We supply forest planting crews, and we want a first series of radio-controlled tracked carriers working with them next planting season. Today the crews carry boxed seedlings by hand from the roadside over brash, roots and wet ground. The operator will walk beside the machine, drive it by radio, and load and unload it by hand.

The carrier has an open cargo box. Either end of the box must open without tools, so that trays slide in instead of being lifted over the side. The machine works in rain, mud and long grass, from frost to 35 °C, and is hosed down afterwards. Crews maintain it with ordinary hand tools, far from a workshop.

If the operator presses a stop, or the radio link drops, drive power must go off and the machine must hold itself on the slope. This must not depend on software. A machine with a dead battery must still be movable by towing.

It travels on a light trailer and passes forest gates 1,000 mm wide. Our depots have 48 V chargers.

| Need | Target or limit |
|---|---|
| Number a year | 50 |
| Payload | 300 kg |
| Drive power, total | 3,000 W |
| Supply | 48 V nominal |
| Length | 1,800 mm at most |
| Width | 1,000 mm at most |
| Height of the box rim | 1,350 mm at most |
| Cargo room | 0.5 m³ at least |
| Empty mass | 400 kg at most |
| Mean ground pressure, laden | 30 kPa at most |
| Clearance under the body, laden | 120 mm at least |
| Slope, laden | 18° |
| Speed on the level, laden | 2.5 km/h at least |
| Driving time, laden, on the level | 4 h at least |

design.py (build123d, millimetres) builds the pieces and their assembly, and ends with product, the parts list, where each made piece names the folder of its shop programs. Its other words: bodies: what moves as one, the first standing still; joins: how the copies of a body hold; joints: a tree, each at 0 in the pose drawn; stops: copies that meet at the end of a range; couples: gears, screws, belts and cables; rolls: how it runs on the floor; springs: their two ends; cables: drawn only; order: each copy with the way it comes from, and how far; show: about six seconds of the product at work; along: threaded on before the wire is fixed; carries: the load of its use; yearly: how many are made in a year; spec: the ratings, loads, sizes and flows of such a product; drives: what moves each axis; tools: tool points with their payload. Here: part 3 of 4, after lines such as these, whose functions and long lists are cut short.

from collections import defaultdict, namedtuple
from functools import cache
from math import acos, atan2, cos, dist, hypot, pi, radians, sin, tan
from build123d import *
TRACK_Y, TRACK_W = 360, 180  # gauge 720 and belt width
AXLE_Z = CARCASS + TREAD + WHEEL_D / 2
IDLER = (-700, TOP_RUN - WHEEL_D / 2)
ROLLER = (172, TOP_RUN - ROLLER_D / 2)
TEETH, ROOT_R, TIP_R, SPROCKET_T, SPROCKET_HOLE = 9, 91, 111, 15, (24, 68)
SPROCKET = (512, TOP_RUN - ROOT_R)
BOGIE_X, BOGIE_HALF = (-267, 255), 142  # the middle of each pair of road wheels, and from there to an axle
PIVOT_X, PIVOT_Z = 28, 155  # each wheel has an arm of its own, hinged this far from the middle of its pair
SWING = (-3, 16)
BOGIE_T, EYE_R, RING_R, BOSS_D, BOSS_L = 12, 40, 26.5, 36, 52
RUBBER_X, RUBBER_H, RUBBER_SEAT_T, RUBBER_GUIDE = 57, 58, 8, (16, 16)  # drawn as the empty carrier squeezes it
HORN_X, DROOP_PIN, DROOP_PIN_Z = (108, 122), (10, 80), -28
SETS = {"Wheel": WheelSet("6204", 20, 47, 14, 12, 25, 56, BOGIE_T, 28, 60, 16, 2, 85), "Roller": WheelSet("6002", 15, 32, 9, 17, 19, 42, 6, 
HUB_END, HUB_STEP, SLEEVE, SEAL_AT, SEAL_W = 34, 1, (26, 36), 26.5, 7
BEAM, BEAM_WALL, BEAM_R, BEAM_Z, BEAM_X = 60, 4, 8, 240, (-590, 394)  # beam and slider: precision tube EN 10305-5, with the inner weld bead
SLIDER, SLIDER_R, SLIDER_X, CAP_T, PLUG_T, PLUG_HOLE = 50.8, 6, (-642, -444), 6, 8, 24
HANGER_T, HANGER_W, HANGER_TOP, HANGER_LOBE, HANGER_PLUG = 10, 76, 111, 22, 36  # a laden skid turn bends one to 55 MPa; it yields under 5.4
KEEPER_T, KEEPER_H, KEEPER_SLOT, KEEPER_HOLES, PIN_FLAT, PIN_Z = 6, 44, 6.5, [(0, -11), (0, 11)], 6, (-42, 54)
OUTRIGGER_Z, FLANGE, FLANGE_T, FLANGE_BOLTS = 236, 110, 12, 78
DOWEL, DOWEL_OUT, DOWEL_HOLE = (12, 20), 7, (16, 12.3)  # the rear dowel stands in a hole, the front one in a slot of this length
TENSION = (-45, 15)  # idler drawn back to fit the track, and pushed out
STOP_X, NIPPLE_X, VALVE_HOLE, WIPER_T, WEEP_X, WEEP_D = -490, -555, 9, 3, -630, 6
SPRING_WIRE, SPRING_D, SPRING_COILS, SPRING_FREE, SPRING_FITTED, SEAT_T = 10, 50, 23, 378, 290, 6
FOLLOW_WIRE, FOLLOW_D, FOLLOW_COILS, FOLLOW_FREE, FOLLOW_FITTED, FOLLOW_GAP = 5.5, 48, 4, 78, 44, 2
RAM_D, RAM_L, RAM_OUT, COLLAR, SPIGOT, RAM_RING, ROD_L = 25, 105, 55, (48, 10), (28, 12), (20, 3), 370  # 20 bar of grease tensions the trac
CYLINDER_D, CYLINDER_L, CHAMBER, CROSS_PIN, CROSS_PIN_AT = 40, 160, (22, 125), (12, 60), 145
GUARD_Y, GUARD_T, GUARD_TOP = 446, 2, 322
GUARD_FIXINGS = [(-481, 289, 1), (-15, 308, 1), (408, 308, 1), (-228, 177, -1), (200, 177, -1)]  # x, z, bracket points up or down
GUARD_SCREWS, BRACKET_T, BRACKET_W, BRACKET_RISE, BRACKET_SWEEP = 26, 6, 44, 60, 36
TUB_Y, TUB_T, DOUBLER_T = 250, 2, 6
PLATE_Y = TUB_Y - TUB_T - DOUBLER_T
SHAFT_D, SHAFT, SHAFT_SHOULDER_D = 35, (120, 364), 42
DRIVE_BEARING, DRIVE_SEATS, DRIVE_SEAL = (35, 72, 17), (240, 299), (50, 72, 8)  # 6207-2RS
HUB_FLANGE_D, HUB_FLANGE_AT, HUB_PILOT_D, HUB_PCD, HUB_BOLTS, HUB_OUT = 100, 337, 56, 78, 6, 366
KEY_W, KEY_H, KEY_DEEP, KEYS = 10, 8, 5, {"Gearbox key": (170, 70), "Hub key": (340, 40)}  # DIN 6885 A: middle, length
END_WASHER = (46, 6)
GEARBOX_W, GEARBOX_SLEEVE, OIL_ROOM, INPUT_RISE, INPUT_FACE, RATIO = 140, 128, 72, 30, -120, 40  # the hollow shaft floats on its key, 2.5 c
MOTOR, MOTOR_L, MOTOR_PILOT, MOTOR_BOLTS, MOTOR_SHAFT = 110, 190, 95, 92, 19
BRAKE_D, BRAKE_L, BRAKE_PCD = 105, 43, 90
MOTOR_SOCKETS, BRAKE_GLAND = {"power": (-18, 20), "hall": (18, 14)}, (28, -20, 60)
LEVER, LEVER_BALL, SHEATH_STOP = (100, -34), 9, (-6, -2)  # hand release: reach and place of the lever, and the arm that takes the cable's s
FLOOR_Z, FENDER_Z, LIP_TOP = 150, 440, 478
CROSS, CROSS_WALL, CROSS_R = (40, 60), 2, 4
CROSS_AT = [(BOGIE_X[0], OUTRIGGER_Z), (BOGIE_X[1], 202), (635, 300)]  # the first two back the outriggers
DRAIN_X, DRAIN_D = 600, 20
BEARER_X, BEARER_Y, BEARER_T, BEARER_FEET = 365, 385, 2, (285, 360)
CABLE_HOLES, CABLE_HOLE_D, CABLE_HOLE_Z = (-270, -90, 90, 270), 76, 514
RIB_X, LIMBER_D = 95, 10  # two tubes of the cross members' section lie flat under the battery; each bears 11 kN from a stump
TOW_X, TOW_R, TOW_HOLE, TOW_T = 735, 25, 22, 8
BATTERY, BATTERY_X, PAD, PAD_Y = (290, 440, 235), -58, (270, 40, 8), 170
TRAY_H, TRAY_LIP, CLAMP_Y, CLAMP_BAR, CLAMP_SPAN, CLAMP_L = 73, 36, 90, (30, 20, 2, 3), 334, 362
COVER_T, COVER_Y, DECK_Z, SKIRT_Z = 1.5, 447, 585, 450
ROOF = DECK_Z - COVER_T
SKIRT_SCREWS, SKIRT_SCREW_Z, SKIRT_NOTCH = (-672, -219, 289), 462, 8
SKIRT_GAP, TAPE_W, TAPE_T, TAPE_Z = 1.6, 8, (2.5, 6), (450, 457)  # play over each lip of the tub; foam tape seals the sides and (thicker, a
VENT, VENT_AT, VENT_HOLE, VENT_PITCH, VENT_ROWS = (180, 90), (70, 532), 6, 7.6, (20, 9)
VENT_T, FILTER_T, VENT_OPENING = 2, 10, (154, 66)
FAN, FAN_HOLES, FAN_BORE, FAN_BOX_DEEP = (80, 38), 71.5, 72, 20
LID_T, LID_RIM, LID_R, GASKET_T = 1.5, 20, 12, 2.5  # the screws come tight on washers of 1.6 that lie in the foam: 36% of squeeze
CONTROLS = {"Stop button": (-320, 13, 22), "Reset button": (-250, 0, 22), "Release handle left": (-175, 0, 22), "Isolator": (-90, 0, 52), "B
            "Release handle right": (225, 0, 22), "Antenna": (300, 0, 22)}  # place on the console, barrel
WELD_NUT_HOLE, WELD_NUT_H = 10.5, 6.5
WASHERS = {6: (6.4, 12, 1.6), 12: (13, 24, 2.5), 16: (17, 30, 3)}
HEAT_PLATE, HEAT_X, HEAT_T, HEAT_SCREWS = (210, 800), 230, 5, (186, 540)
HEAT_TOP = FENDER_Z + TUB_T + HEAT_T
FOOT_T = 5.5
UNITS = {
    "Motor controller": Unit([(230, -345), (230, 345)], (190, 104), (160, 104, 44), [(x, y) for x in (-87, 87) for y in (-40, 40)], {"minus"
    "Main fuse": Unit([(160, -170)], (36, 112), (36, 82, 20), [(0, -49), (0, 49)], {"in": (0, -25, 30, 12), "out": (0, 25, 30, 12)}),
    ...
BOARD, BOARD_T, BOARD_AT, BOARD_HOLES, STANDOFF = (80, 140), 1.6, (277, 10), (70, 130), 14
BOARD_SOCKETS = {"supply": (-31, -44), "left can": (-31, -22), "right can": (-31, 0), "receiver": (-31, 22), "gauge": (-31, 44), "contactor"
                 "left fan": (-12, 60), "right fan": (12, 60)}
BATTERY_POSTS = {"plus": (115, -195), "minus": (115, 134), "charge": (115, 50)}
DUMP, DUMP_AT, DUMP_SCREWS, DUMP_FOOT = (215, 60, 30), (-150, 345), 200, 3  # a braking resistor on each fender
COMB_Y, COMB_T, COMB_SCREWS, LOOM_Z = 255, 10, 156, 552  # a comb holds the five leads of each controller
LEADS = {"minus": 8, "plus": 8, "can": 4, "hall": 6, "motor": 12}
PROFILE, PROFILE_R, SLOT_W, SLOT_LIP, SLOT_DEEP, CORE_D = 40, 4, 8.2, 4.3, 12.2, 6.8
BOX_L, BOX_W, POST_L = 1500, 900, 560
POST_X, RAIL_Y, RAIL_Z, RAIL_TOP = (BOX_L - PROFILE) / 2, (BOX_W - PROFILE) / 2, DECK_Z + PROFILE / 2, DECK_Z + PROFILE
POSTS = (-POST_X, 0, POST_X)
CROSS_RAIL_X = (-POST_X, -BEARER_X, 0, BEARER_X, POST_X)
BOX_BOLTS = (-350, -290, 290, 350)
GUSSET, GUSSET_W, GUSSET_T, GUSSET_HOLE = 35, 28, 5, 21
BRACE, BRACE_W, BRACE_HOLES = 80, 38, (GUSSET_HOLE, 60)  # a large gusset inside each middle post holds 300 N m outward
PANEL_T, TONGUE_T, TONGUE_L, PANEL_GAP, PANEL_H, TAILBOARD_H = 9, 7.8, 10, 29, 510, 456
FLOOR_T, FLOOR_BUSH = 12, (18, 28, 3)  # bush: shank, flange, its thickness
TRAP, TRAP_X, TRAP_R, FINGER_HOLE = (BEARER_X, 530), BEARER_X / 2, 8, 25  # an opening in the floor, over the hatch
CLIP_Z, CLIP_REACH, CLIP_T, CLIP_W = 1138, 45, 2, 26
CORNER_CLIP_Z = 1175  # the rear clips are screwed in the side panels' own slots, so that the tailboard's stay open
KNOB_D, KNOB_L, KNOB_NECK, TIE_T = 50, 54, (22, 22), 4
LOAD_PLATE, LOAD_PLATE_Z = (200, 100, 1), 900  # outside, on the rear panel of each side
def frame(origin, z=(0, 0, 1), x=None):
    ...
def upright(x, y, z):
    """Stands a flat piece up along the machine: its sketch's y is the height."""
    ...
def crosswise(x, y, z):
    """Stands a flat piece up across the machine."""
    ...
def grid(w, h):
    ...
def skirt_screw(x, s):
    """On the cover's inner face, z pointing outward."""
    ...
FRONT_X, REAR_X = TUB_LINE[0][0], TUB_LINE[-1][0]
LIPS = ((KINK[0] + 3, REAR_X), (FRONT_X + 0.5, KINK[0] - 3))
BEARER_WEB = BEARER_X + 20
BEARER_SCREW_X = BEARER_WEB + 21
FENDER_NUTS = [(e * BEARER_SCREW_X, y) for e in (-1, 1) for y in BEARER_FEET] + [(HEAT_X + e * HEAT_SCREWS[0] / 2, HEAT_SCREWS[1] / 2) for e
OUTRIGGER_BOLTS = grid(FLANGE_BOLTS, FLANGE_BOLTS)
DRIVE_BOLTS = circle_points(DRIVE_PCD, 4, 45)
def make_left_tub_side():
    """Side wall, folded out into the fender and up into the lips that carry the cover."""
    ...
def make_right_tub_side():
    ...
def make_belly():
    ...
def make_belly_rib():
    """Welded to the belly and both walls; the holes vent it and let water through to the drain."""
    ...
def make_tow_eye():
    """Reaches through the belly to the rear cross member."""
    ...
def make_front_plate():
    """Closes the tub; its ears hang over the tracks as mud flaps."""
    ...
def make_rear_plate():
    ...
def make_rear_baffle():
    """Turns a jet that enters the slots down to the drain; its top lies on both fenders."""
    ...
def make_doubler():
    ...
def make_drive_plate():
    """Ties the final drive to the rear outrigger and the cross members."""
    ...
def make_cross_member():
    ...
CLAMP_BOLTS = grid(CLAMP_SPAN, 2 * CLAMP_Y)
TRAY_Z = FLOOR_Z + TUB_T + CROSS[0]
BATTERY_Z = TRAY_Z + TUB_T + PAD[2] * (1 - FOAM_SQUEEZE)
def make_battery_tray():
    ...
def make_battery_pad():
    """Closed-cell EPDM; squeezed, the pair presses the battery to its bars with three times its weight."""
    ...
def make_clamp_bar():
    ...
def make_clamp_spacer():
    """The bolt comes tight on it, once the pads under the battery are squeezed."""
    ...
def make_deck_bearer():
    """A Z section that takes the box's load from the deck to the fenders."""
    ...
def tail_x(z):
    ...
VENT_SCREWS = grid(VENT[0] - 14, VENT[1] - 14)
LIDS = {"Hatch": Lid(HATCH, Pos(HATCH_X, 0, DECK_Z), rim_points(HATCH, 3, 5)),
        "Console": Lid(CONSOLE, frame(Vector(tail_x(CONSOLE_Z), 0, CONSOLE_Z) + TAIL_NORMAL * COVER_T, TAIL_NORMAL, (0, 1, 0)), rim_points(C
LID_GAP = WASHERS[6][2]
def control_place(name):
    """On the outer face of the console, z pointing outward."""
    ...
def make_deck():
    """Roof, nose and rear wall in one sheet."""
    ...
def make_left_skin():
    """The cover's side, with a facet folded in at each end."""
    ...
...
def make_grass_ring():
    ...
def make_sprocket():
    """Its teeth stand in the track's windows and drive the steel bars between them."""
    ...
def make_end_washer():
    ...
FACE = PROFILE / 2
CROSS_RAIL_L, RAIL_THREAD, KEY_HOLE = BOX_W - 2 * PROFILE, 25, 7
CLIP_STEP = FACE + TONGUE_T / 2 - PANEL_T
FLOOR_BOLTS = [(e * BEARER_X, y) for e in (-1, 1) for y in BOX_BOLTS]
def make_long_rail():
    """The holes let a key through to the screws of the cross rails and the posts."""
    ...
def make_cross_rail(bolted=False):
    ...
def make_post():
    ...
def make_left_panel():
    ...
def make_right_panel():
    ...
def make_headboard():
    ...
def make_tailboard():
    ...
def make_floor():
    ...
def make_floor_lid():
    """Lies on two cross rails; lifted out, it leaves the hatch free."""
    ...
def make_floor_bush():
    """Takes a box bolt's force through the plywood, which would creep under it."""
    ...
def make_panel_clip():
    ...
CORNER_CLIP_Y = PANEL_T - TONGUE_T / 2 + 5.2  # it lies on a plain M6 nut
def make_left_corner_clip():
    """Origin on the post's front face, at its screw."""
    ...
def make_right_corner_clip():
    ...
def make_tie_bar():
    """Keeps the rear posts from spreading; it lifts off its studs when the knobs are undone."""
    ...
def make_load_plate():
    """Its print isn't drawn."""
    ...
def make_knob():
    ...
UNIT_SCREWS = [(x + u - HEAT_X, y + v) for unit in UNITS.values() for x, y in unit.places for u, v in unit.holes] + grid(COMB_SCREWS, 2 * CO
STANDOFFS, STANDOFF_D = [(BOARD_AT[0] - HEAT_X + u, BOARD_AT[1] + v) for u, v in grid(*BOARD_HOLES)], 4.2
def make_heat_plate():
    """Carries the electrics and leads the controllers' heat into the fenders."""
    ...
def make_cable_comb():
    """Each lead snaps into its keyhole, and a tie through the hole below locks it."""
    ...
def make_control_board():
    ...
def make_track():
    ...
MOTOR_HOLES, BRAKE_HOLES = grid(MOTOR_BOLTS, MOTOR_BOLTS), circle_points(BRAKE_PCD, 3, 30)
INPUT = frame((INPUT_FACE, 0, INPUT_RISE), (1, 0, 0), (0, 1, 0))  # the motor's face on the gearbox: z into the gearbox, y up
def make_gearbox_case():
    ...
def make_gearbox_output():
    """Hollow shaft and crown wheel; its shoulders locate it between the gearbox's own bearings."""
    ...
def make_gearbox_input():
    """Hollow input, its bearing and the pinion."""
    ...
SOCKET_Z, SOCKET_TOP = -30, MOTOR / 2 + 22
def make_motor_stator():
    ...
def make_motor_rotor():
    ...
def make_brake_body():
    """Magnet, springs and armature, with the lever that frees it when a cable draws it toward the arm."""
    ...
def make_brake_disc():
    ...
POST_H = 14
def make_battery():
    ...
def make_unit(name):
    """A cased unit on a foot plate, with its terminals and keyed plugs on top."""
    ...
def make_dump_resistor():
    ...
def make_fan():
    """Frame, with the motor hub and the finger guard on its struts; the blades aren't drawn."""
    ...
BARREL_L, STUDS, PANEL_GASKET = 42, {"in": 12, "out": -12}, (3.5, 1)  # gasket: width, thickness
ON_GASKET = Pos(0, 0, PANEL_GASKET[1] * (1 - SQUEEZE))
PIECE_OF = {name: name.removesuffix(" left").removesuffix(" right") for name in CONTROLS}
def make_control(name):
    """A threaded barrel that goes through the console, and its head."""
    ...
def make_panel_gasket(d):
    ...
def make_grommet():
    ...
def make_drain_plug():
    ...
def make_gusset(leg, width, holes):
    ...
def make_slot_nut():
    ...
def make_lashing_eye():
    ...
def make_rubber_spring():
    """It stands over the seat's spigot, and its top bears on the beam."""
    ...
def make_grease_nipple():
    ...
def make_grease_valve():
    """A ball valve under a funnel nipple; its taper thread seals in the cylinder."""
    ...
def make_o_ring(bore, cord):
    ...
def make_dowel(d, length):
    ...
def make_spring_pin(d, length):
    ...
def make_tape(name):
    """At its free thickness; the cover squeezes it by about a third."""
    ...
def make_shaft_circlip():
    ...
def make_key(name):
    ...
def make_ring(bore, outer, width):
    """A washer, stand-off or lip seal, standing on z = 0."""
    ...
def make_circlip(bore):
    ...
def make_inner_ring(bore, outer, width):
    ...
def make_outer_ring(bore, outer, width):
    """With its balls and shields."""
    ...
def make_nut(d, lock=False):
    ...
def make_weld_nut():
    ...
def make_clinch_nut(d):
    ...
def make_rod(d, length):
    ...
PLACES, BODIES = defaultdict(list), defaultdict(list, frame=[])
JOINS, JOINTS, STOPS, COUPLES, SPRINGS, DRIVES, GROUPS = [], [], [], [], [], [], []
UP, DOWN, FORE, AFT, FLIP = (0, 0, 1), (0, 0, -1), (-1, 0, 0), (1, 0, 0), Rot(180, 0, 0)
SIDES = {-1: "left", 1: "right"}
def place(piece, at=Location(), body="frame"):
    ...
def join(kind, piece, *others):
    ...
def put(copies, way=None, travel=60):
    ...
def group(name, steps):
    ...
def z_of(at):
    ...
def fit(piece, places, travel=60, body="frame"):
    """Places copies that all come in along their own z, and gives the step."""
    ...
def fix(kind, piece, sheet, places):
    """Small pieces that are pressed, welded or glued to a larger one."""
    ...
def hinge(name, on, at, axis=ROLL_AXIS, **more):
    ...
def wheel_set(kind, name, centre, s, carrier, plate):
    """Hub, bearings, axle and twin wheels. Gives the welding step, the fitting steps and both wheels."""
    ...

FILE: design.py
def bogie(s, x, beam, hangers):
    """Two sprung arms, back to back. Gives the steps that hang them in the track frame, and their wheels by joint."""
    y, out, steps, wheels = s * TRACK_Y, (0, s, 0), [], {}
    stop = place("Droop pin", frame((x, y - s * DROOP_PIN[1] / 2, PIVOT_Z + DROOP_PIN_Z), out))
    join("press", stop, *hangers)
    pins = [frame((x + e * PIVOT_X, y, PIVOT_Z), out, (-e, 0, 0)) for e in (-1, 1)]
    for e, pin in zip((-1, 1), pins):
        number = 2 * BOGIE_X.index(x) + (e + 3) // 2
        name, wheel, foot = f"{SIDES[s]} suspension {number}", f"{SIDES[s]} wheel {number}", pin.position + Vector(e * RUBBER_X, 0, RUBBER_Z)
        arm, boss, seat = place("Bogie arm", frame(pin.position, (0, -e, 0), (e, 0, 0)), name), place("Bogie boss", pin, name), place("Rubber seat", Pos(foot), name)
        join("weld", arm, boss, seat)
        bushes = [fit("Bogie bush", [pin * turn * Pos(0, 0, BOSS_L / 2)], 40, name) for turn in (Location(), FLIP)]
        join("press", boss, *[step["put"][0] for step in bushes])
        spring = place("Rubber spring", Pos(foot), name)
        hinge(name, "frame", pin.position, (0, -e, 0), range=SWING, holds_by="load")
        STOPS.extend({"joint": name, "at": angle, "between": [arm, copy]} for angle, copy in zip(SWING, (stop, beam)))
        SPRINGS.append({"copy": spring, "from": [name, list(foot)], "to": ["frame", list(foot + Vector(0, 0, RUBBER_H))]})
        weld, fitting, wheels[wheel] = wheel_set("Wheel", wheel, (x + e * BOGIE_HALF, y, AXLE_Z), s, name, arm)
        steps.append(put(group(name, [put(arm), put(boss, out), put(seat, UP), weld, *bushes, put(spring, UP, 40), *fitting]), DOWN, 150))
    face = y + s * KEEPER_Z
    # the arms hang free while their pins go in; they are then jacked up against their springs, and the droop pin is pressed in
    return [*steps, fit("Bogie pin", pins, 140), put(stop, out, 100), put(place("Keeper", upright(x, face + s * KEEPER_T / 2, PIVOT_Z)), DOWN, 120),
            fit("Cap screw M6x12", [frame((x + u, face + s * KEEPER_T, PIVOT_Z + v), out) for u, v in KEEPER_HOLES]), fit("Grease nipple", [pin * Pos(0, 0, PIN_Z[1]) for pin in pins])], wheels


def tensioner(s, beam):
    """Grease cylinder and caged recoil spring go into the beam's mouth as one, then the slider with the idler. Gives the steps and the idler's wheels."""
    side, y, out = SIDES[s], s * TRACK_Y, (0, s, 0)
    slide, adjuster = f"{side} tension", f"{side} adjuster"
    aft, fore = lambda x: frame((x, y, BEAM_Z), AFT, out), lambda x: frame((x, y, BEAM_Z), FORE, out)
    flank = lambda x, lift: frame((x, y + s * (BEAM / 2 + lift), BEAM_Z), out)
    ram, rod = place("Ram", aft(RAM_X), adjuster), place("Tension rod", aft(RAM_X - SPIGOT[1] + ROD_HOLE[2] - 3), adjuster)
    join("glue", ram, rod)  # high-strength thread locker
    spring, seat = place("Recoil spring", aft(SPRING_X), adjuster), place("Spring seat", aft(SPRING_X - SEAT_T), adjuster)
    cylinder, pin = place("Grease cylinder", aft(CYLINDER_X)), place("Cross pin", Pos(CROSS_PIN_X, y, BEAM_Z - CROSS_PIN[1] / 2))
    join("press", cylinder, pin)
    pack = group(f"{side} spring pack", [put(ram), fit("Ram seal", [aft(RAM_X + sum(RING_GROOVE) / 2)], 20, adjuster), put(rod, FORE, 40), put(spring, FORE, ROD_L), put(seat, FORE, 100),
                                         fit("Lock nut M12", [fore(FOLLOW_X + FOLLOW_GAP)], 40, adjuster), put(cylinder, AFT, RAM_L)])  # a press holds the spring while its nut goes on
    follow = place("Follow-up spring", aft(FOLLOW_X), adjuster)
    slider, cap = place("Slider", Pos(0, y, BEAM_Z), slide), place("Slider cap", fore(SLIDER_X[0]), slide)
    plug, eye = place("Slider plug", aft(SLIDER_X[1]), slide), place("Idler eye", upright(IDLER[0], y, IDLER[1]), slide)
    join("weld", slider, cap, plug)
    join("weld", cap, eye)
    JOINTS.append({"name": adjuster, "type": "slide", "on": "frame", "moves": adjuster, "at": [CYLINDER_X, y, BEAM_Z], "axis": FORE, "range": TENSION, "holds_by": "load"})
    # the cords don't stretch: the idler follows only into slack, which rising wheels free, or grease that is let out
    JOINTS.append({"name": slide, "type": "slide", "on": adjuster, "moves": slide, "at": [SLIDER_X[1], y, BEAM_Z], "axis": FORE, "range": (-FOLLOW_GAP, TENSION[1]), "after": {adjuster: -TENSION[1]}, "holds_by": "load"})
    weld, steps, wheels = wheel_set("Wheel", f"{side} idler", (IDLER[0], y, IDLER[1]), s, slide, eye)
    SPRINGS.append({"copy": spring, "from": [adjuster, [SPRING_X, y, BEAM_Z]], "to": [adjuster, [RAM_X, y, BEAM_Z]]})
    SPRINGS.append({"copy": follow, "from": [slide, [FOLLOW_X, y, BEAM_Z]], "to": [adjuster, [FOLLOW_X + FOLLOW_FITTED, y, BEAM_Z]]})
    stop, wiper = place("Cap screw M8x16", Pos(STOP_X, y, BEAM_Z + BEAM / 2 + WELD_NUT_H)), place("Slide wiper", fore(BEAM_X[0]))
    join("glue", beam, wiper)
    STOPS.extend({"joint": adjuster, "at": v, "between": [slider, stop]} for v in TENSION)
    STOPS.append({"joint": slide, "at": -FOLLOW_GAP, "between": [plug, seat]})
    unit = group(f"{side} tensioner", [put(slider), put(plug, AFT, 30), put(cap, FORE), put(eye, FORE), weld, *steps])
    return [put(pack, FORE, 750), put(pin, UP, 70), fit("Grease valve", [flank(VALVE_X, 0.5)], 30), put(follow, FORE, 220), put(wiper, FORE, 20), put(unit, FORE, 180), put(stop, UP),
            fit("Washer M6", [flank(NIPPLE_X, 0)], 20), fit("Grease nipple", [flank(NIPPLE_X, WASHERS[6][2])], 20)], wheels


def track_frame(s):
    """The welded beam with all that runs on it. Gives its group and its wheels by joint."""
    side, y, out, inward = SIDES[s], s * TRACK_Y, (0, s, 0), (0, -s, 0)
    beam = place("Track beam", Pos(0, y, BEAM_Z) * (FLIP if s > 0 else Location()))
    steps = [put(beam), fix("weld", "Weld nut M8", beam, [Pos(STOP_X, y, BEAM_Z + BEAM / 2)]), fix("weld", "Beam cap", beam, [crosswise(BEAM_X[1], y, BEAM_Z)])]
    pairs = {}
    for x in BOGIE_X:  # MIG fillets, in a jig
        hangers = pairs[x] = [place("Hanger", upright(x, y + e * (BEAM + HANGER_T) / 2, PIVOT_Z)) for e in (-s, s)]
        stub, flange = (place(piece, frame((x, s * at, OUTRIGGER_Z), out, AFT)) for piece, at in (("Outrigger", TUB_Y + FLANGE_T), ("Outrigger flange", TUB_Y)))
        join("weld", beam, *hangers)
        join("weld", stub, hangers[0], flange)
        steps += [put(hangers[0], inward), put(hangers[1], out), put(stub, inward), put(flange, inward), fix("press", "Dowel", flange, [frame((x, s * (TUB_Y - DOWEL_OUT + DOWEL[1]), OUTRIGGER_Z), inward)])]
    for x, z, up in GUARD_FIXINGS:
        hand = s * up * (-1 if x < 0 and up < 0 else 1)
        turn = Location() if up > 0 else Rot(0, 180, 0) if x < 0 else FLIP
        steps.append(put(bracket := place(f"{SIDES[hand].title()} guard bracket", Pos(x, s * GUARD_Y, z) * turn), out))
        join("weld", beam, bracket)
    saddle = place("Roller saddle", upright(ROLLER[0], y, ROLLER[1]))
    join("weld", beam, saddle)
    weld, fitting, rollers = wheel_set("Roller", f"{side} top roller", (ROLLER[0], y, ROLLER[1]), s, "frame", saddle)
    tension, idlers = tensioner(s, beam)
    steps += [put(saddle, UP), weld, *fitting, *tension]
    wheels = {f"{side} top roller": rollers, f"{side} idler": idlers}
    for x in BOGIE_X:
        hanging, pair = bogie(s, x, beam, pairs[x])
        steps, wheels = steps + hanging, wheels | pair
    return group(f"{side} track frame", steps), wheels


def gearbox_place(s):
    return Pos(SPROCKET[0], s * (PLATE_Y - GEARBOX_W / 2), SPROCKET[1])


def final_drive(s):
    """Geared motor inside the tub, shaft and sprocket outside. Gives the steps and the sprocket."""
    side, out, inward = SIDES[s], (0, s, 0), (0, -s, 0)
    shaft_body, rotor_body, box = f"{side} drive", f"{side} rotor", gearbox_place(s)
    axis, face = frame((SPROCKET[0], 0, SPROCKET[1]), out, UP), box * INPUT
    at = lambda z, x=0, y=0: axis * Pos(x, y, z)
    case, output, pinion = place("Gearbox case", box), place("Gearbox output", box * frame((0, 0, 0), (0, 1, 0), UP), shaft_body), place("Gearbox input", face, rotor_body)
    stator, rotor, tail = place("Motor stator", face), place("Motor rotor", face, rotor_body), face * Pos(0, 0, -MOTOR_L)
    brake = [place("Brake body", tail), place("Brake disc", tail, rotor_body)]
    motor = group(f"{side} geared motor", [put([case, output, pinion]), put([stator, rotor], FORE), fit("Cap screw M8x25", [face * Pos(x, y, -12) * FLIP for x, y in MOTOR_HOLES], 200),
                                           put(brake, FORE, 40), fit("Cap screw M5x50", [tail * Pos(x, y, -BRAKE_L) * FLIP for x, y in BRAKE_HOLES])])
    housing, shaft, seal = place("Bearing housing", axis), place("Drive shaft", axis, shaft_body), place("Drive seal", at(HUB_IN + 2))
    rings = [[place("Inner ring 6207", at(z), shaft_body), place("Outer ring 6207", at(z))] for z in DRIVE_SEATS]
    join("press", shaft, *[pair[0] for pair in rings])
    join("press", housing, seal, *[pair[1] for pair in rings])
    keys = [place(name, axis * frame((SHAFT_D / 2 - KEY_DEEP, 0, z), (1, 0, 0), UP), shaft_body) for name, (z, _) in KEYS.items()]
    hub, ring = place("Sprocket hub", axis, shaft_body), place("Grass ring", axis, shaft_body)
    clip = place("Shaft circlip", at(DRIVE_SEATS[0]), shaft_body)
    join("press", hub, ring)
    join("snap", shaft, clip)
    cartridge = group(f"{side} cartridge", [put(housing), put(rings[0], inward), put(shaft, out, 240), put(clip, inward, 130), put(rings[1], out, 80), put(seal, out), put(keys[0], UP, 100), {"put": keys[1:], "path": [[0, 0, 7], [0, s * 80, 0]]},
                                            put(group(f"{side} sprocket hub", [put(hub), put(ring, out)]), out)])
    sprocket = place("Sprocket", at(SPROCKET_IN), shaft_body)
    steps = [put(motor, UP, 330), fit("Cap screw M10x25", [at(TUB_Y, x, y) for x, y in HEAD_HOLES]), put(cartridge, out, 360), fit("Cap screw M10x35", [at(FLANGE_OUT, x, y) for x, y in DRIVE_BOLTS]),
             {"put": [sprocket], "path": [[0, s * 18, 0], [260, 0, 0]]}, fit("Cap screw M8x30", [at(SPROCKET_IN + SPROCKET_T, x, y) for x, y in HUB_SCREWS], 100, shaft_body),
             fit("End washer", [at(HUB_OUT)], 30, shaft_body), fit("Cap screw M12x30", [at(HUB_OUT + END_WASHER[1])], 40, shaft_body)]
    hinge(shaft_body, "frame", (SPROCKET[0], s * TRACK_Y, SPROCKET[1]))
    hinge(rotor_body, "frame", face.position, AFT)
    COUPLES.append({"follows": rotor_body, "drive": shaft_body, "ratio": RATIO, "between": [pinion, output], "unit": True})
    # 4.8 N m x 40 at 90%; 3000 rpm gives 75 rpm at the sprocket, and 9 teeth of 72 make that 2.9 km/h
    DRIVES.append({"joint": shaft_body, "by": [stator, rotor], "rated": 170, "peak": 300, "speed": 450, "brake": True})
    return steps, sprocket


def tub():
    """MIG welded in a jig, then coated."""
    belly, walls = place("Belly"), {}
    ribs = [place("Belly rib", upright(BATTERY_X + e * RIB_X, 0, TRAY_Z - CROSS[0] / 2)) for e in (-1, 1)]
    join("weld", belly, *ribs)
    steps, plates, sheets = [put(belly), put(ribs, UP)], {}, {}
    for s, side in SIDES.items():
        wall = walls[s] = place(f"{side.title()} tub side")
        y = s * (PLATE_Y + DOUBLER_T / 2)
        plates[s] = [place("Doubler", upright(BOGIE_X[0], y, OUTRIGGER_Z)), place("Drive plate", upright(0, y, 0))]
        join("weld", wall, belly, *plates[s], *ribs)
        join("weld", belly, plates[s][1])
        nuts = [fix("press", "Clinch nut M6", wall, [Pos(x, s * v, FENDER_Z) * FLIP for x, v in FENDER_NUTS]), *[fix("press", "Clinch nut M6", wall, [skirt_screw(x, s) * Pos(0, 0, -SKIRT_GAP - TUB_T) * FLIP]) for x in SKIRT_SCREWS]]
        steps.append(put(group(f"{side} tub side", [put(wall), *nuts, put(plates[s], (0, -s, 0))]), (0, s, 0)))
    for k, (x, z) in enumerate(CROSS_AT):
        steps.append(put(member := place("Cross member", upright(x, 0, z)), UP, 340))
        join("weld", member, *[plates[s][min(k, 1)] for s in SIDES])
    steps.append(put(eye := place("Tow eye", upright(TOW_X, 0, CROSS_AT[2][1])), AFT, 90))
    join("weld", eye, member, belly)
    tray = place("Battery tray", Pos(BATTERY_X, 0, TRAY_Z))
    join("weld", tray, *ribs)
    steps.append(put(group("battery tray", [put(tray), fix("weld", "Weld nut M8", tray, [Pos(BATTERY_X + x, y, TRAY_Z + TRAY_H - TUB_T) * FLIP for x, y in CLAMP_BOLTS])]), UP, 340))
    for piece, x, way in (("Front plate", FRONT_X - TUB_T / 2, FORE), ("Rear plate", REAR_X + TUB_T / 2, AFT)):
        steps.append(put(plate := place(piece, crosswise(x, 0, 0)), way))
        join("weld", plate, belly, *walls.values())
        sheets[way] = plate
    steps.append(put(baffle := place("Rear baffle"), UP, 100))
    join("weld", baffle, sheets[AFT], *walls.values())
    for piece, x, z, way in (("Front seal", FRONT_X - TUB_T, TAPE_Z[0], FORE), ("Rear seal", (REAR_X + TUB_T + tail_x(TAPE_Z[1]) - TAPE_T[1]) / 2, TAPE_Z[1], AFT)):
        steps.append(fix("glue", piece, sheets[way], [frame((x, 0, z), way, (0, 1, 0))]))
    for s in SIDES:
        steps += [fix("glue", piece, walls[s], [skirt_screw(sum(lip) / 2, s) * Pos(0, LIP_TOP - TAPE_W / 2 - SKIRT_SCREW_Z, -(SKIRT_GAP + TAPE_T[0]) / 2)]) for piece, lip in zip(("Side seal", "Cheek seal"), LIPS)]
    steps.append(put(plug := place("Drain plug", Pos(DRAIN_X, 0, FLOOR_Z)), DOWN, 20))
    join("snap", belly, plug)
    return steps, tray


BOARD_Z = HEAT_TOP - HEAT_T + STANDOFF

def dump_place(s):
    return Pos(DUMP_AT[0], s * DUMP_AT[1], FENDER_Z + TUB_T)


def fan_box_place(s):
    return frame((VENT_AT[0], s * (COVER_Y - FAN_BOX_DEEP), VENT_AT[1]), (0, s, 0), AFT)


def electrics(tray):
    top = BATTERY_Z + BATTERY[2]
    pads = fit("Battery pad", [Pos(BATTERY_X, e * PAD_Y, TRAY_Z + TUB_T) for e in (-1, 1)], 340)
    join("glue", tray, *pads["put"])
    plate = place("Heat plate", Pos(HEAT_X, 0, HEAT_TOP - HEAT_T))
    panel = [put(plate), fix("press", "Stand-off", plate, [Pos(HEAT_X + x, y, HEAT_TOP - HEAT_T) for x, y in STANDOFFS]),
             *[fit(name, [Pos(x, y, HEAT_TOP) for x, y in unit.places]) for name, unit in UNITS.items()], fit("Cable comb", [Pos(HEAT_X, s * COMB_Y, HEAT_TOP) for s in SIDES]),
             fit("Cap screw M4x10", [Pos(HEAT_X + x, y, HEAT_TOP + FOOT_T) for x, y in UNIT_SCREWS]),
             fit("Control board", [Pos(*BOARD_AT, BOARD_Z)]), fit("Cap screw M3x8", [Pos(HEAT_X + x, y, BOARD_Z + BOARD_T) for x, y in STANDOFFS])]
    return [pads, fit("Battery", [Pos(BATTERY_X, 0, BATTERY_Z)], 340), fit("Clamp spacer", [Pos(BATTERY_X + x, y, TRAY_Z + TRAY_H) for x, y in CLAMP_BOLTS], 260),
            fit("Clamp bar", [Pos(BATTERY_X, e * CLAMP_Y, top + CLAMP_BAR[1] / 2) for e in (-1, 1)], 100),
            fit("Cap screw M8x200", [Pos(BATTERY_X + x, y, top + CLAMP_BAR[1]) for x, y in CLAMP_BOLTS], 300),
            put(group("electrics", panel), UP), fit("Cap screw M6x12", [Pos(HEAT_X + x, y, HEAT_TOP) for x, y in grid(*HEAT_SCREWS)]),
            fit("Braking resistor", [dump_place(s) for s in SIDES]), fit("Cap screw M6x10", [dump_place(s) * Pos(e * DUMP_SCREWS / 2, 0, DUMP_FOOT) for s in SIDES for e in (-1, 1)])]


def cover():
    steps = []
    for end, turn in (("front", Rot(0, 0, 180)), ("rear", Location())):
        bearer = place("Deck bearer", turn)
        parts = [put(bearer), fix("weld", "Weld nut M8", bearer, [turn * Pos(BEARER_X, y, ROOF - BEARER_T) * FLIP for y in BOX_BOLTS])]
        if end == "rear":
            parts.append(fit("Grommet", [crosswise(BEARER_WEB + BEARER_T / 2, y, CABLE_HOLE_Z) for y in CABLE_HOLES], 20))
            join("snap", bearer, *parts[-1]["put"])
        steps += [put(group(f"{end} bearer", parts), UP), fit("Cap screw M6x10", [turn * Pos(BEARER_SCREW_X, e * y, FENDER_Z + TUB_T + BEARER_T) for y in BEARER_FEET for e in (-1, 1)], 150)]
    deck = place("Deck")
    welding, fitting = [put(deck), *[fix("press", "Clinch nut M6", deck, [lid.seat * Pos(x, y, -COVER_T) * FLIP for x, y in lid.screws]) for lid in LIDS.values()]], []
    for s, side in SIDES.items():  # TIG seams on the corners, ground flush
        out, skin, cheek = (0, s, 0), place(f"{side.title()} skin"), place("Cheek", cheek_place(s))
        join("weld", deck, skin, cheek)
        join("weld", skin, cheek)
        vent = frame((VENT_AT[0], s * (COVER_Y + COVER_T), VENT_AT[1]), out, AFT)
        inward, pan = (0, -s, 0), fan_box_place(s)
        box = place("Fan box", pan)
        join("weld", skin, box)
        boxed = group(f"{side} fan box", [put(box), fix("press", "Clinch nut M4", box, [pan * Pos(x, y, COVER_T) for x, y in FAN_SCREWS])])
        welding += [put(group(f"{side} skin", [put(skin), fix("press", "Clinch nut M4", skin, [vent * Pos(x, y, -COVER_T) * FLIP for x, y in VENT_SCREWS]), put(boxed, inward, 30)]), out), put(cheek, out)]
        plate, mat = place("Vent plate", vent), place("Vent filter", vent * FLIP)
        join("glue", plate, mat)
        fitting += [fit("Fan", [pan * FLIP]), fit("Cap screw M4x45", [pan * FLIP * Pos(x, y, FAN[1]) for x, y in FAN_SCREWS]),
                    put(group(f"{side} vent", [put(plate), put(mat, inward, 20)]), out), fit("Button screw M4x6", [vent * Pos(x, y, VENT_T) for x, y in VENT_SCREWS])]
    steps.append(put(group("cover", welding + fitting), UP, 150))
    for at in (skirt_screw(x, s) for s in SIDES for x in SKIRT_SCREWS):  # washers, as many as it takes, fill the play behind the skirt
        steps += [put(place("Washer M6", at * Pos(0, 0, -SKIRT_GAP)), DOWN, 25), fit("Washer M6", [at * Pos(0, 0, COVER_T)], 20), fit("Button screw M6x12", [at * Pos(0, 0, COVER_T + WASHERS[6][2])])]
    for name, lid in LIDS.items():
        way, parts = z_of(lid.seat), [put(plate := place(name, lid.seat * Pos(0, 0, LID_GAP)))]
        if name == "Console":  # wired on the bench; its leads have a loop, so that it draws out
            for control, (_, _, barrel) in CONTROLS.items():
                at = control_place(control)
                parts += [fit(f"Panel gasket {barrel}", [at], 20), fit(PIECE_OF[control], [at * ON_GASKET], 70), fit(f"Panel nut M{barrel}", [at * Pos(0, 0, -LID_T) * FLIP], 65)]
        steps += [fit(f"{name} gasket", [lid.seat * Pos(0, 0, (LID_GAP - GASKET_T) / 2)]), fit("Washer M6", [lid.seat * Pos(x, y) for x, y in lid.screws], 20), put(group("console", parts) if parts[1:] else plate, way, 80),
                  fit("Button screw M6x10", [lid.seat * Pos(x, y, LID_GAP + LID_T) for x, y in lid.screws], 30)]
    return steps


def cargo_box():
    """The screws' heads slide into the long rails' slots, and are tightened through the key holes."""
    foot = lambda x, s, way: frame(Vector(x, s * RAIL_Y, RAIL_TOP) + Vector(way) * FACE, UP, way)
    slot_nuts = lambda feet, hole=GUSSET_HOLE: [place("Slot nut", at * Pos(hole, 0, -SLOT_LIP)) for at in feet]
    braces = [foot(0, s, (0, -s, 0)) for s in SIDES]
    steps, rails, side_feet, end_feet = [put([place("Long rail", crosswise(0, s * RAIL_Y, RAIL_Z)) for s in SIDES])], {}, [], []
    for x in CROSS_RAIL_X:
        rails[x] = place("Bearer rail" if abs(x) == BEARER_X else "Cross rail", frame((x, 0, RAIL_Z), (0, 1, 0), UP))
        parts = [put(rails[x])]
        if abs(x) == POST_X:
            end_feet += [foot(x, s, (0, -s, 0)) for s in SIDES]
            parts.append(put(slot_nuts(end_feet[-2:]), (0, 1, 0), BOX_W))
        if x == 0:
            parts.append(put([nut for hole in BRACE_HOLES for nut in slot_nuts(braces, hole)], (0, 1, 0), BOX_W))
        parts += [fit("Button screw M8x25", [frame((x, s * (CROSS_RAIL_L / 2 + SLOT_LIP), RAIL_Z), (0, s, 0))], 30) for s in SIDES]
        steps.append(put(group(f"cross rail at {x:g}", parts), AFT, BOX_L))
    for before, x in zip((None, *POSTS), POSTS):
        if before is not None:
            side_feet += [foot(at, s, way) for s in SIDES for at, way in ((before, AFT), (x, FORE))]
            steps.append(put(slot_nuts(side_feet[-4:]), AFT, BOX_L))
        for s, side in SIDES.items():
            post = [put(place("Post", Pos(x, s * RAIL_Y, RAIL_TOP))), fit("Button screw M8x25", [Pos(x, s * RAIL_Y, RAIL_TOP - SLOT_LIP) * FLIP], 30)]
            steps.append(put(group(f"{side} post at {x:g}", post), AFT, BOX_L))
    feet = end_feet + side_feet
    holes = [(at, GUSSET_HOLE) for at in feet] + [(at, hole) for at in braces for hole in BRACE_HOLES]
    steps += [put([place("Slot nut", at * frame((-SLOT_LIP, 0, hole), AFT, UP)) for at, hole in holes], UP, POST_L), gussets := fit("Gusset", feet), fit("Post brace", braces),
              fit("Button screw M8x16", [at * Pos(hole, 0, GUSSET_T) for at, hole in holes]), *[fit("Button screw M8x16", [at * frame((GUSSET_T, 0, hole), AFT)], 40) for at, hole in holes]]
    last = [put(group("box frame", steps), UP), fit("Floor", [Pos(0, 0, RAIL_TOP)], POST_L), fit("Floor bush", [Pos(x, y, RAIL_TOP) for x, y in FLOOR_BOLTS])]
    for piece, outer in (("Button screw M8x70", False), ("Lashing eye", True)):
        last.append(fit(piece, [Pos(x, y, RAIL_TOP + FLOOR_T + FLOOR_BUSH[2]) for x, y in FLOOR_BOLTS if (abs(y) == BOX_BOLTS[-1]) == outer], 100))
    last.append(fit("Floor lid", [Pos(TRAP_X, 0, RAIL_TOP)]))
    join("rests", *last[-1]["put"], rails[0], rails[BEARER_X])
    z = RAIL_TOP + PANEL_GAP
    for s, side in SIDES.items():
        inward, wood = (0, -s, 0), s * (RAIL_Y + TONGUE_T / 2)
        last.append(put([place(f"{side.title()} panel", frame((e * POST_X / 2, wood, z), inward, (s, 0, 0))) for e in (-1, 1)], UP, POST_L))
        last.append(fix("glue", "Load plate", last[-1]["put"][1], [frame((POST_X / 2, wood, LOAD_PLATE_Z), (0, s, 0), (-s, 0, 0))]))
        at = frame((0, s * (RAIL_Y - FACE), CLIP_Z), inward, FORE)
        last += [put(place("Slot nut", at * Pos(0, 0, -SLOT_LIP) * Rot(0, 0, 90)), UP, 70), fit("Panel clip", [at]), fit("Button screw M8x12", [at * Pos(0, 0, CLIP_T)]),
                 fit("Button screw M6x20", [at * Pos(CLIP_REACH, 0, -CLIP_STEP - PANEL_T) * FLIP]), fit("Lock nut M6", [at * Pos(CLIP_REACH, 0, CLIP_T - CLIP_STEP)])]
        at, bolt = frame((POST_X - FACE, s * RAIL_Y, CORNER_CLIP_Z), FORE, UP), frame((POST_X - CLIP_REACH, wood, CLIP_Z), inward)
        last += [fit("Button screw M6x25", [bolt * FLIP]), fit("Nut M6", [bolt * Pos(0, 0, PANEL_T)]), put(place("Slot nut", at * Pos(0, 0, -SLOT_LIP)), UP, 30),
                 put(place(f"{side.title()} corner clip", Pos(at.position)), inward), fit("Button screw M8x12", [at * Pos(0, 0, CLIP_T)]), fit("Lock nut M6", [bolt * Pos(0, 0, TONGUE_T / 2 + CORNER_CLIP_Y + CLIP_T)])]
    knobs = [frame((BOX_L / 2, s * RAIL_Y, CLIP_Z), AFT, UP) for s in SIDES]
    last += [put([place("Slot nut", at * Pos(0, 0, -SLOT_LIP)) for at in knobs], UP, 70), fit("Knob stud", [at * Pos(0, 0, 30 - SLOT_DEEP + 1) for at in knobs]),
             fit("Tie bar", [crosswise(BOX_L / 2, 0, CLIP_Z)]), fit("Knob", [at * Pos(0, 0, TIE_T) for at in knobs])]
    for piece, e in (("Headboard", -1), ("Tailboard", 1)):
        last.append(put(board := place(piece, frame((e * (POST_X + TONGUE_T / 2), 0, z), (-e, 0, 0), (0, -e, 0))), UP, POST_L))
        join("rests", board, *gussets["put"][1 + e:3 + e])  # drop-in boards, which lift out for loading
    return last


def build_up():
    """Every screw without a lock nut gets medium thread locker. Flange sealant goes under the housings, the outrigger flanges and the end washers, round the box bolts, and round and into the cross pins."""
    steps, tray = tub()
    wheels, guards = {}, []
    for s in SIDES:
        unit, wheels[s] = track_frame(s)
        steps += [put(unit, (0, s, 0), 100), fit("Hex bolt M12x20", [frame((x + u, s * PLATE_Y, OUTRIGGER_Z + v), (0, -s, 0)) for x in BOGIE_X for u, v in OUTRIGGER_BOLTS])]
    for s, side in SIDES.items():
        drive, sprocket = final_drive(s)
        track = place("Track", upright(0, s * TRACK_Y, 0))
        steps += drive
        for joint, pair in wheels[s].items():
            COUPLES.append({"follows": joint, "drive": f"{side} drive", "between": [pair[1], sprocket], "belt": track})
        STOPS.append({"joint": f"{side} tension", "at": TENSION[1], "between": [wheels[s][f"{side} idler"][0], track]})  # the slack is taken up
        guards += [{"put": [track], "in_place": "wound"},  # an endless track, levered round the wheels with the idler drawn back
                   put(place("Guard", upright(0, s * (GUARD_Y + GUARD_T / 2), 0)), (0, s, 0)),  # it comes off for greasing the bogie pins; the track is tensioned through it
                   fit("Button screw M6x8", [frame((x + e * GUARD_SCREWS / 2, s * (GUARD_Y + GUARD_T), z), (0, s, 0)) for x, z, _ in GUARD_FIXINGS for e in (-1, 1)])]
    steps += electrics(tray) + guards + cover() + cargo_box()
    return GROUPS + steps


ORDER = build_up()


# ================================================================ harness
def cable(d, colour, *corners):
    """Straights between the corners, with bends of 3.3 diameters' radius."""
    points = [Vector(c) for c in corners]
    ways = [(b - a).normalized() for a, b in zip(points, points[1:])]
    through = [(points[0], ways[0])]
    for corner, u, v in zip(points[1:], ways, ways[1:]):
        back = 3.3 * d * tan(radians(u.get_angle(v) / 2))
        through += [(corner - u * back, u), (corner + v * back, v)] if back > 1 else [(corner, (u + v).normalized())]
    through.append((points[-1], ways[-1]))
    return {"d": d, "finish": f"{colour} rubber", "through": [["frame", [round(c, 2) for c in p], [round(c, 4) for c in u]] for p, u in through]}


def terminal(name, post, copy=0):
    (x, y), (u, v, height, _) = UNITS[name].places[copy], UNITS[name].posts[post]
    return (x + u, y + v, HEAT_TOP + height)


def socket(name):
    return (BOARD_AT[0] + BOARD_SOCKETS[name][0], BOARD_AT[1] + BOARD_SOCKETS[name][1], BOARD_Z + BOARD_T)


def battery_post(name):
    return (BATTERY_X + BATTERY_POSTS[name][0], BATTERY_POSTS[name][1], BATTERY_Z + BATTERY[2] + POST_H)


def arch(d, colour, a, b, z):
    """Up from one terminal, across at height z, and down onto the other."""
    return cable(d, colour, a, (*a[:2], z), (*b[:2], z), b)


def behind(name, stud=0):
    """The last straight of a lead, to the back of a control."""
    deep = BARREL_L + (14 if stud else 0)
    return [(control_place(name) * ON_GASKET * Pos(stud, 0, -deep - back)).position for back in (60, 0)]


def to_rear(d, colour, a, rise, y, z, loop, name, stud=0):
    """Up from a terminal, through a grommet of the rear bearer at (y, z), down through a service loop at (y, z), to the back of a control."""
    return cable(d, colour, a, (*a[:2], rise), (BEARER_WEB - 35, y, z), (BEARER_WEB + 50, y, z), (BEARER_WEB + 145, *loop), *behind(name, stud))


def to_controller(k, post, colour, a, rise, *by):
    """Up from a terminal, by the given corners into line with the comb, and through it."""
    end = terminal("Motor controller", post, k)
    lane = [] if a[0] == end[0] else [(end[0], (2 * k - 1) * (COMB_Y - 36), LOOM_Z)]
    return cable(LEADS[post], colour, a, (*a[:2], rise), *by, *lane, (*end[:2], LOOM_Z), end)


def harness():
    """Leads that run side by side are tied together, and those that cross the battery to its clamp bars."""
    relay = lambda post: terminal("Safety relay", post)
    cables = [
        arch(10, "red", battery_post("plus"), terminal("Main fuse", "in"), 515),
        to_rear(10, "red", terminal("Main fuse", "out"), 525, -78, 525, (-78, 425), "Isolator", STUDS["in"]),
        to_rear(10, "red", terminal("Contactor", "in"), 552, -102, 522, (-102, 425), "Isolator", STUDS["out"]),
        arch(10, "black", battery_post("minus"), terminal("Minus bar", "battery"), 515),
        arch(3, "red", terminal("Contactor", "in"), terminal("Control fuse", "in"), 520),
        arch(3, "red", terminal("Control fuse", "out"), relay("in"), 512),
        arch(3, "red", relay("out"), terminal("Precharge resistor", "in"), 502),
        arch(3, "red", terminal("Contactor", "out"), terminal("Precharge resistor", "out"), 522),
        arch(3, "red", terminal("Control fuse", "out"), terminal("Converter", "plus"), 495),
        arch(3, "black", terminal("Minus bar", "converter"), terminal("Converter", "minus"), 505),
        arch(5, "grey", terminal("Converter", "out"), socket("supply"), 508),
        arch(4, "grey", terminal("Contactor", "coil"), socket("contactor"), 534),
        arch(4, "grey", terminal("Contactor", "mirror"), relay("mirror"), 540),
        arch(4, "grey", terminal("Receiver", "bus"), socket("receiver"), 513),
        arch(4, "yellow", terminal("Receiver", "stop"), relay("radio"), 520),
        arch(5, "yellow", relay("board"), socket("stop"), 512),
        arch(4, "violet", terminal("Tilt sensor", "bus"), socket("tilt"), 492),
        arch(5, "black", terminal("Minus bar", "converter"), terminal("Brake chopper", "minus"), 498),
        arch(5, "red", terminal("Motor controller", "plus", 1), terminal("Brake chopper", "plus"), 522),
        to_rear(5, "yellow", relay("stop"), 504, -72, 500, (-260, 465), "Stop button"),
        to_rear(4, "grey", relay("reset"), 502, -98, 496, (-215, 445), "Reset button"),
        to_rear(4, "grey", socket("gauge"), 504, 80, 512, (70, 420), "Battery gauge"),
        to_rear(8, "orange", battery_post("charge"), 528, 100, 528, (125, 425), "Charging socket"),
        to_rear(3, "black", terminal("Receiver", "aerial"), 514, 270, 514, (250, 470), "Antenna"),
    ]
    for k, (s, side) in enumerate(SIDES.items()):
        face = gearbox_place(s) * INPUT
        on_brake = lambda x, y, z: tuple((face * Pos(x, y, z - MOTOR_L)).position)
        power, hall = (tuple((face * Pos(x, SOCKET_TOP, SOCKET_Z)).position) for x, _ in MOTOR_SOCKETS.values())
        gland, coil = on_brake(BRAKE_GLAND[0], BRAKE_GLAND[2], BRAKE_GLAND[1]), socket(f"{side} brake")
        ball, sheath = on_brake(0, LEVER[0], LEVER[1] + LEVER_BALL), on_brake(0, LEVER[0], SHEATH_STOP[1])
        edge, chopper, plug = (HEAT_X + HEAT_PLATE[0] / 2 + 16, coil[1]), terminal("Brake chopper", side), socket(f"{side} fan")
        dump, switch = (tuple((dump_place(s) * Pos(DUMP_SCREWS / 2 - 10, y, 18)).position) for y in (0, -s * 12))
        fan, heat = tuple((fan_box_place(s) * Pos(0, 0, -FAN[1])).position), relay("heat")
        cables += [
            to_controller(k, "plus", "red", terminal("Contactor", "out"), *[(LOOM_Z,), (570, (200, 150, 570))][k]),
            to_controller(k, "minus", "black", terminal("Minus bar", side), LOOM_Z),
            to_controller(k, "motor", "orange", power, LOOM_Z),
            to_controller(k, "hall", "grey", hall, *[(LOOM_Z,), (526, (258, 175, 526))][k]),
            to_controller(k, "can", "violet", socket(f"{side} can"), 535, (230, s * 200, 535)),
            cable(5, "grey", gland, (*gland[:2], 415), (*edge, 415), (*edge, 488), (*coil[:2], 488), coil),
            cable(6, "white", chopper, (*chopper[:2], 534), *[[(190, 110, 534), (0, 110, 460)], [(190, 225, 534), (100, 225, 500), (0, 260, 460)]][k], (0, *dump[1:]), dump),
            cable(3, "yellow", heat, (*heat[:2], 505), (120, s * 6 - 40, 505), (-8, s * 6 - 40, 468), (-8, *switch[1:]), switch),
            cable(3, "black", plug, (*plug[:2], 542), *[[(120, 20, 542), (8, -20, 459), (8, -240, 459)], [(120, 130, 542)]][k], (fan[0], s * 330, fan[2]), fan),
            # the brake's release: the wire, and its sheath to a handle on the console
            cable(2, "grey", ball, sheath),
            cable(6, "black", sheath, (SPROCKET[0] - 90, *sheath[1:]), (SPROCKET[0] + 10, s * 222, 385), *behind(f"Release handle {side}")),
        ]
    return cables


if __name__ == "__main__":
    assembly = Compound(children=[
        *[at * make_track() for at in PLACES["Track"]],  # Track
        *[at * make_belly() for at in PLACES["Belly"]],  # Belly
        *[at * make_left_tub_side() for at in PLACES["Left tub side"]],  # Left tub side
        *[at * make_doubler() for at in PLACES["Doubler"]],  # Doubler
        *[at * make_drive_plate() for at in PLACES["Drive plate"]],  # Drive plate
        *[at * make_right_tub_side() for at in PLACES["Right tub side"]],  # Right tub side
        *[at * make_cross_member() for at in PLACES["Cross member"]],  # Cross member
        *[at * make_belly_rib() for at in PLACES["Belly rib"]],  # Belly rib
        *[at * make_tow_eye() for at in PLACES["Tow eye"]],  # Tow eye
        *[at * make_battery_tray() for at in PLACES["Battery tray"]],  # Battery tray
        *[at * make_front_plate() for at in PLACES["Front plate"]],  # Front plate
        *[at * make_rear_plate() for at in PLACES["Rear plate"]],  # Rear plate
        *[at * make_rear_baffle() for at in PLACES["Rear baffle"]],  # Rear baffle
        *[at * make_drain_plug() for at in PLACES["Drain plug"]],  # Drain plug
        *[at * make_tape("Side seal") for at in PLACES["Side seal"]],  # Side seal
        *[at * make_tape("Cheek seal") for at in PLACES["Cheek seal"]],  # Cheek seal
        *[at * make_tape("Front seal") for at in PLACES["Front seal"]],  # Front seal
        *[at * make_tape("Rear seal") for at in PLACES["Rear seal"]],  # Rear seal
        *[at * make_track_beam() for at in PLACES["Track beam"]],  # Track beam
        *[at * make_beam_cap() for at in PLACES["Beam cap"]],  # Beam cap
        *[at * make_hanger() for at in PLACES["Hanger"]],  # Hanger
        *[at * make_outrigger() for at in PLACES["Outrigger"]],  # Outrigger
        *[at * make_outrigger_flange() for at in PLACES["Outrigger flange"]],  # Outrigger flange
        *[at * make_dowel(*DOWEL) for at in PLACES["Dowel"]],  # Dowel
        *[at * make_left_guard_bracket() for at in PLACES["Left guard bracket"]],  # Left guard bracket
        *[at * make_right_guard_bracket() for at in PLACES["Right guard bracket"]],  # Right guard bracket
        *[at * make_roller_saddle() for at in PLACES["Roller saddle"]],  # Roller saddle
        *[at * make_hub("Roller") for at in PLACES["Roller hub"]],  # Roller hub
        *[at * make_axle("Roller") for at in PLACES["Roller axle"]],  # Roller axle
        *[at * make_circlip(SETS["Roller"].outer) for at in PLACES["Roller circlip"]],  # Roller circlip
        *[at * make_inner_ring(*SETS["Roller"][1:4]) for at in PLACES["Inner ring 6002"]],  # Inner ring 6002
        *[at * make_outer_ring(*SETS["Roller"][1:4]) for at in PLACES["Outer ring 6002"]],  # Outer ring 6002
        *[at * make_ring(SETS["Roller"].sleeve_d, SETS["Roller"].outer, SEAL_W) for at in PLACES["Roller seal"]],  # Roller seal
        *[at * make_roller() for at in PLACES["Roller"]],  # Roller
        *[at * make_sleeve("Roller") for at in PLACES["Roller sleeve"]],  # Roller sleeve
        *[at * make_slider() for at in PLACES["Slider"]],  # Slider
        *[at * make_slider_cap() for at in PLACES["Slider cap"]],  # Slider cap
        *[at * make_slider_plug() for at in PLACES["Slider plug"]],  # Slider plug
        *[at * make_idler_eye() for at in PLACES["Idler eye"]],  # Idler eye
        *[at * make_hub("Wheel") for at in PLACES["Wheel hub"]],  # Wheel hub
        *[at * make_axle("Wheel") for at in PLACES["Wheel axle"]],  # Wheel axle
        *[at * make_circlip(SETS["Wheel"].outer) for at in PLACES["Wheel circlip"]],  # Wheel circlip
        *[at * make_inner_ring(*SETS["Wheel"][1:4]) for at in PLACES["Inner ring 6204"]],  # Inner ring 6204
        *[at * make_outer_ring(*SETS["Wheel"][1:4]) for at in PLACES["Outer ring 6204"]],  # Outer ring 6204
        *[at * make_ring(SETS["Wheel"].sleeve_d, SETS["Wheel"].outer, SEAL_W) for at in PLACES["Wheel seal"]],  # Wheel seal
        *[at * make_wheel() for at in PLACES["Wheel"]],  # Wheel
        *[at * make_sleeve("Wheel") for at in PLACES["Wheel sleeve"]],  # Wheel sleeve
        *[at * make_rod(ROD_HOLE[0], ROD_L) for at in PLACES["Tension rod"]],  # Tension rod
        *[at * make_ram() for at in PLACES["Ram"]],  # Ram
        *[at * make_o_ring(*RAM_RING) for at in PLACES["Ram seal"]],  # Ram seal
        *[at * make_grease_cylinder() for at in PLACES["Grease cylinder"]],  # Grease cylinder
        *[at * make_grease_valve() for at in PLACES["Grease valve"]],  # Grease valve
        *[at * make_spring_pin(*CROSS_PIN) for at in PLACES["Cross pin"]],  # Cross pin
        *[at * make_spring(SPRING_WIRE, SPRING_D, SPRING_FITTED) for at in PLACES["Recoil spring"]],  # Recoil spring
        *[at * make_spring(FOLLOW_WIRE, FOLLOW_D, FOLLOW_FITTED) for at in PLACES["Follow-up spring"]],  # Follow-up spring
        *[at * make_slide_wiper() for at in PLACES["Slide wiper"]],  # Slide wiper
        *[at * make_spring_seat() for at in PLACES["Spring seat"]],  # Spring seat
        *[at * make_bogie_arm() for at in PLACES["Bogie arm"]],  # Bogie arm
        *[at * make_rubber_seat() for at in PLACES["Rubber seat"]],  # Rubber seat
        *[at * make_bogie_boss() for at in PLACES["Bogie boss"]],  # Bogie boss
        *[at * make_bogie_bush() for at in PLACES["Bogie bush"]],  # Bogie bush
        *[at * make_rubber_spring() for at in PLACES["Rubber spring"]],  # Rubber spring
        *[at * make_spring_pin(*DROOP_PIN) for at in PLACES["Droop pin"]],  # Droop pin
        *[at * make_bogie_pin() for at in PLACES["Bogie pin"]],  # Bogie pin
        *[at * make_keeper() for at in PLACES["Keeper"]],  # Keeper
        *[at * make_grease_nipple() for at in PLACES["Grease nipple"]],  # Grease nipple
        *[at * make_gearbox_case() for at in PLACES["Gearbox case"]],  # Gearbox case
        *[at * make_gearbox_output() for at in PLACES["Gearbox output"]],  # Gearbox output
        *[at * make_gearbox_input() for at in PLACES["Gearbox input"]],  # Gearbox input
        *[at * make_motor_stator() for at in PLACES["Motor stator"]],  # Motor stator
        *[at * make_motor_rotor() for at in PLACES["Motor rotor"]],  # Motor rotor
        *[at * make_brake_body() for at in PLACES["Brake body"]],  # Brake body
        *[at * make_brake_disc() for at in PLACES["Brake disc"]],  # Brake disc
        *[at * make_bearing_housing() for at in PLACES["Bearing housing"]],  # Bearing housing
        *[at * make_drive_shaft() for at in PLACES["Drive shaft"]],  # Drive shaft
        *[at * make_shaft_circlip() for at in PLACES["Shaft circlip"]],  # Shaft circlip
        *[at * make_ring(*DRIVE_SEAL) for at in PLACES["Drive seal"]],  # Drive seal
        *[at * make_inner_ring(*DRIVE_BEARING) for at in PLACES["Inner ring 6207"]],  # Inner ring 6207
        *[at * make_outer_ring(*DRIVE_BEARING) for at in PLACES["Outer ring 6207"]],  # Outer ring 6207
        *[at * make_key("Gearbox key") for at in PLACES["Gearbox key"]],  # Gearbox key
        *[at * make_key("Hub key") for at in PLACES["Hub key"]],  # Hub key
        *[at * make_sprocket_hub() for at in PLACES["Sprocket hub"]],  # Sprocket hub
        *[at * make_grass_ring() for at in PLACES["Grass ring"]],  # Grass ring
        *[at * make_sprocket() for at in PLACES["Sprocket"]],  # Sprocket
        *[at * make_end_washer() for at in PLACES["End washer"]],  # End washer
        *[at * make_guard() for at in PLACES["Guard"]],  # Guard
        *[at * make_battery_pad() for at in PLACES["Battery pad"]],  # Battery pad
        *[at * make_heat_plate() for at in PLACES["Heat plate"]],  # Heat plate
        *[at * make_ring(3, STANDOFF_D, STANDOFF) for at in PLACES["Stand-off"]],  # Stand-off
        *[at * make_unit("Motor controller") for at in PLACES["Motor controller"]],  # Motor controller
        *[at * make_unit("Main fuse") for at in PLACES["Main fuse"]],  # Main fuse
        *[at * make_unit("Contactor") for at in PLACES["Contactor"]],  # Contactor
        *[at * make_unit("Control fuse") for at in PLACES["Control fuse"]],  # Control fuse
        *[at * make_unit("Precharge resistor") for at in PLACES["Precharge resistor"]],  # Precharge resistor
        *[at * make_unit("Minus bar") for at in PLACES["Minus bar"]],  # Minus bar
        *[at * make_unit("Converter") for at in PLACES["Converter"]],  # Converter
        *[at * make_unit("Receiver") for at in PLACES["Receiver"]],  # Receiver
        *[at * make_unit("Safety relay") for at in PLACES["Safety relay"]],  # Safety relay
        *[at * make_unit("Brake chopper") for at in PLACES["Brake chopper"]],  # Brake chopper
        *[at * make_unit("Tilt sensor") for at in PLACES["Tilt sensor"]],  # Tilt sensor
        *[at * make_dump_resistor() for at in PLACES["Braking resistor"]],  # Braking resistor
        *[at * make_cable_comb() for at in PLACES["Cable comb"]],  # Cable comb
        *[at * make_control_board() for at in PLACES["Control board"]],  # Control board
        *[at * make_battery() for at in PLACES["Battery"]],  # Battery
        *[at * make_clamp_spacer() for at in PLACES["Clamp spacer"]],  # Clamp spacer
        *[at * make_clamp_bar() for at in PLACES["Clamp bar"]],  # Clamp bar
        *[at * make_deck_bearer() for at in PLACES["Deck bearer"]],  # Deck bearer
        *[at * make_grommet() for at in PLACES["Grommet"]],  # Grommet
        *[at * make_deck() for at in PLACES["Deck"]],  # Deck
        *[at * make_left_skin() for at in PLACES["Left skin"]],  # Left skin
        *[at * make_cheek() for at in PLACES["Cheek"]],  # Cheek
        *[at * make_vent_plate() for at in PLACES["Vent plate"]],  # Vent plate
        *[at * make_vent_filter() for at in PLACES["Vent filter"]],  # Vent filter
        *[at * make_fan_box() for at in PLACES["Fan box"]],  # Fan box
        *[at * make_fan() for at in PLACES["Fan"]],  # Fan
        *[at * make_right_skin() for at in PLACES["Right skin"]],  # Right skin
        *[at * make_lid("Hatch") for at in PLACES["Hatch"]],  # Hatch
        *[at * make_gasket("Hatch") for at in PLACES["Hatch gasket"]],  # Hatch gasket
        *[at * make_lid("Console") for at in PLACES["Console"]],  # Console
        *[at * make_panel_gasket(22) for at in PLACES["Panel gasket 22"]],  # Panel gasket 22
        *[at * make_control("Stop button") for at in PLACES["Stop button"]],  # Stop button
        *[at * make_control("Reset button") for at in PLACES["Reset button"]],  # Reset button
        *[at * make_control("Release handle") for at in PLACES["Release handle"]],  # Release handle
        *[at * make_panel_gasket(52) for at in PLACES["Panel gasket 52"]],  # Panel gasket 52
        *[at * make_control("Isolator") for at in PLACES["Isolator"]],  # Isolator
        *[at * make_control("Battery gauge") for at in PLACES["Battery gauge"]],  # Battery gauge
        *[at * make_control("Charging socket") for at in PLACES["Charging socket"]],  # Charging socket
        *[at * make_control("Antenna") for at in PLACES["Antenna"]],  # Antenna
        *[at * make_gasket("Console") for at in PLACES["Console gasket"]],  # Console gasket
        *[at * make_long_rail() for at in PLACES["Long rail"]],  # Long rail
        *[at * make_cross_rail() for at in PLACES["Cross rail"]],  # Cross rail
        *[at * make_slot_nut() for at in PLACES["Slot nut"]],  # Slot nut
        *[at * make_cross_rail(bolted=True) for at in PLACES["Bearer rail"]],  # Bearer rail
        *[at * make_post() for at in PLACES["Post"]],  # Post
        *[at * make_gusset(GUSSET, GUSSET_W, (GUSSET_HOLE,)) for at in PLACES["Gusset"]],  # Gusset
        *[at * make_gusset(BRACE, BRACE_W, BRACE_HOLES) for at in PLACES["Post brace"]],  # Post brace
        *[at * make_floor() for at in PLACES["Floor"]],  # Floor
        *[at * make_floor_bush() for at in PLACES["Floor bush"]],  # Floor bush
        *[at * make_lashing_eye() for at in PLACES["Lashing eye"]],  # Lashing eye
        *[at * make_floor_lid() for at in PLACES["Floor lid"]],  # Floor lid
        *[at * make_headboard() for at in PLACES["Headboard"]],  # Headboard

        *[at * make_tailboard() for at in PLACES["Tailboard"]],  # Tailboard
        *[at * make_left_panel() for at in PLACES["Left panel"]],  # Left panel
        *[at * make_load_plate() for at in PLACES["Load plate"]],  # Load plate
        *[at * make_panel_clip() for at in PLACES["Panel clip"]],  # Panel clip
        *[at * make_left_corner_clip() for at in PLACES["Left corner clip"]],  # Left corner clip
        *[at * make_right_corner_clip() for at in PLACES["Right corner clip"]],  # Right corner clip
        *[at * make_right_panel() for at in PLACES["Right panel"]],  # Right panel
        *[at * make_rod(8, 30) for at in PLACES["Knob stud"]],  # Knob stud
        *[at * make_tie_bar() for at in PLACES["Tie bar"]],  # Tie bar
        *[at * make_knob() for at in PLACES["Knob"]],  # Knob
        *[at * make_clinch_nut(6) for at in PLACES["Clinch nut M6"]],  # Clinch nut M6
        *[at * make_weld_nut() for at in PLACES["Weld nut M8"]],  # Weld nut M8
        *[at * make_ring(*WASHERS[12]) for at in PLACES["Washer M12"]],  # Washer M12
        *[at * make_nut(12, lock=True) for at in PLACES["Lock nut M12"]],  # Lock nut M12
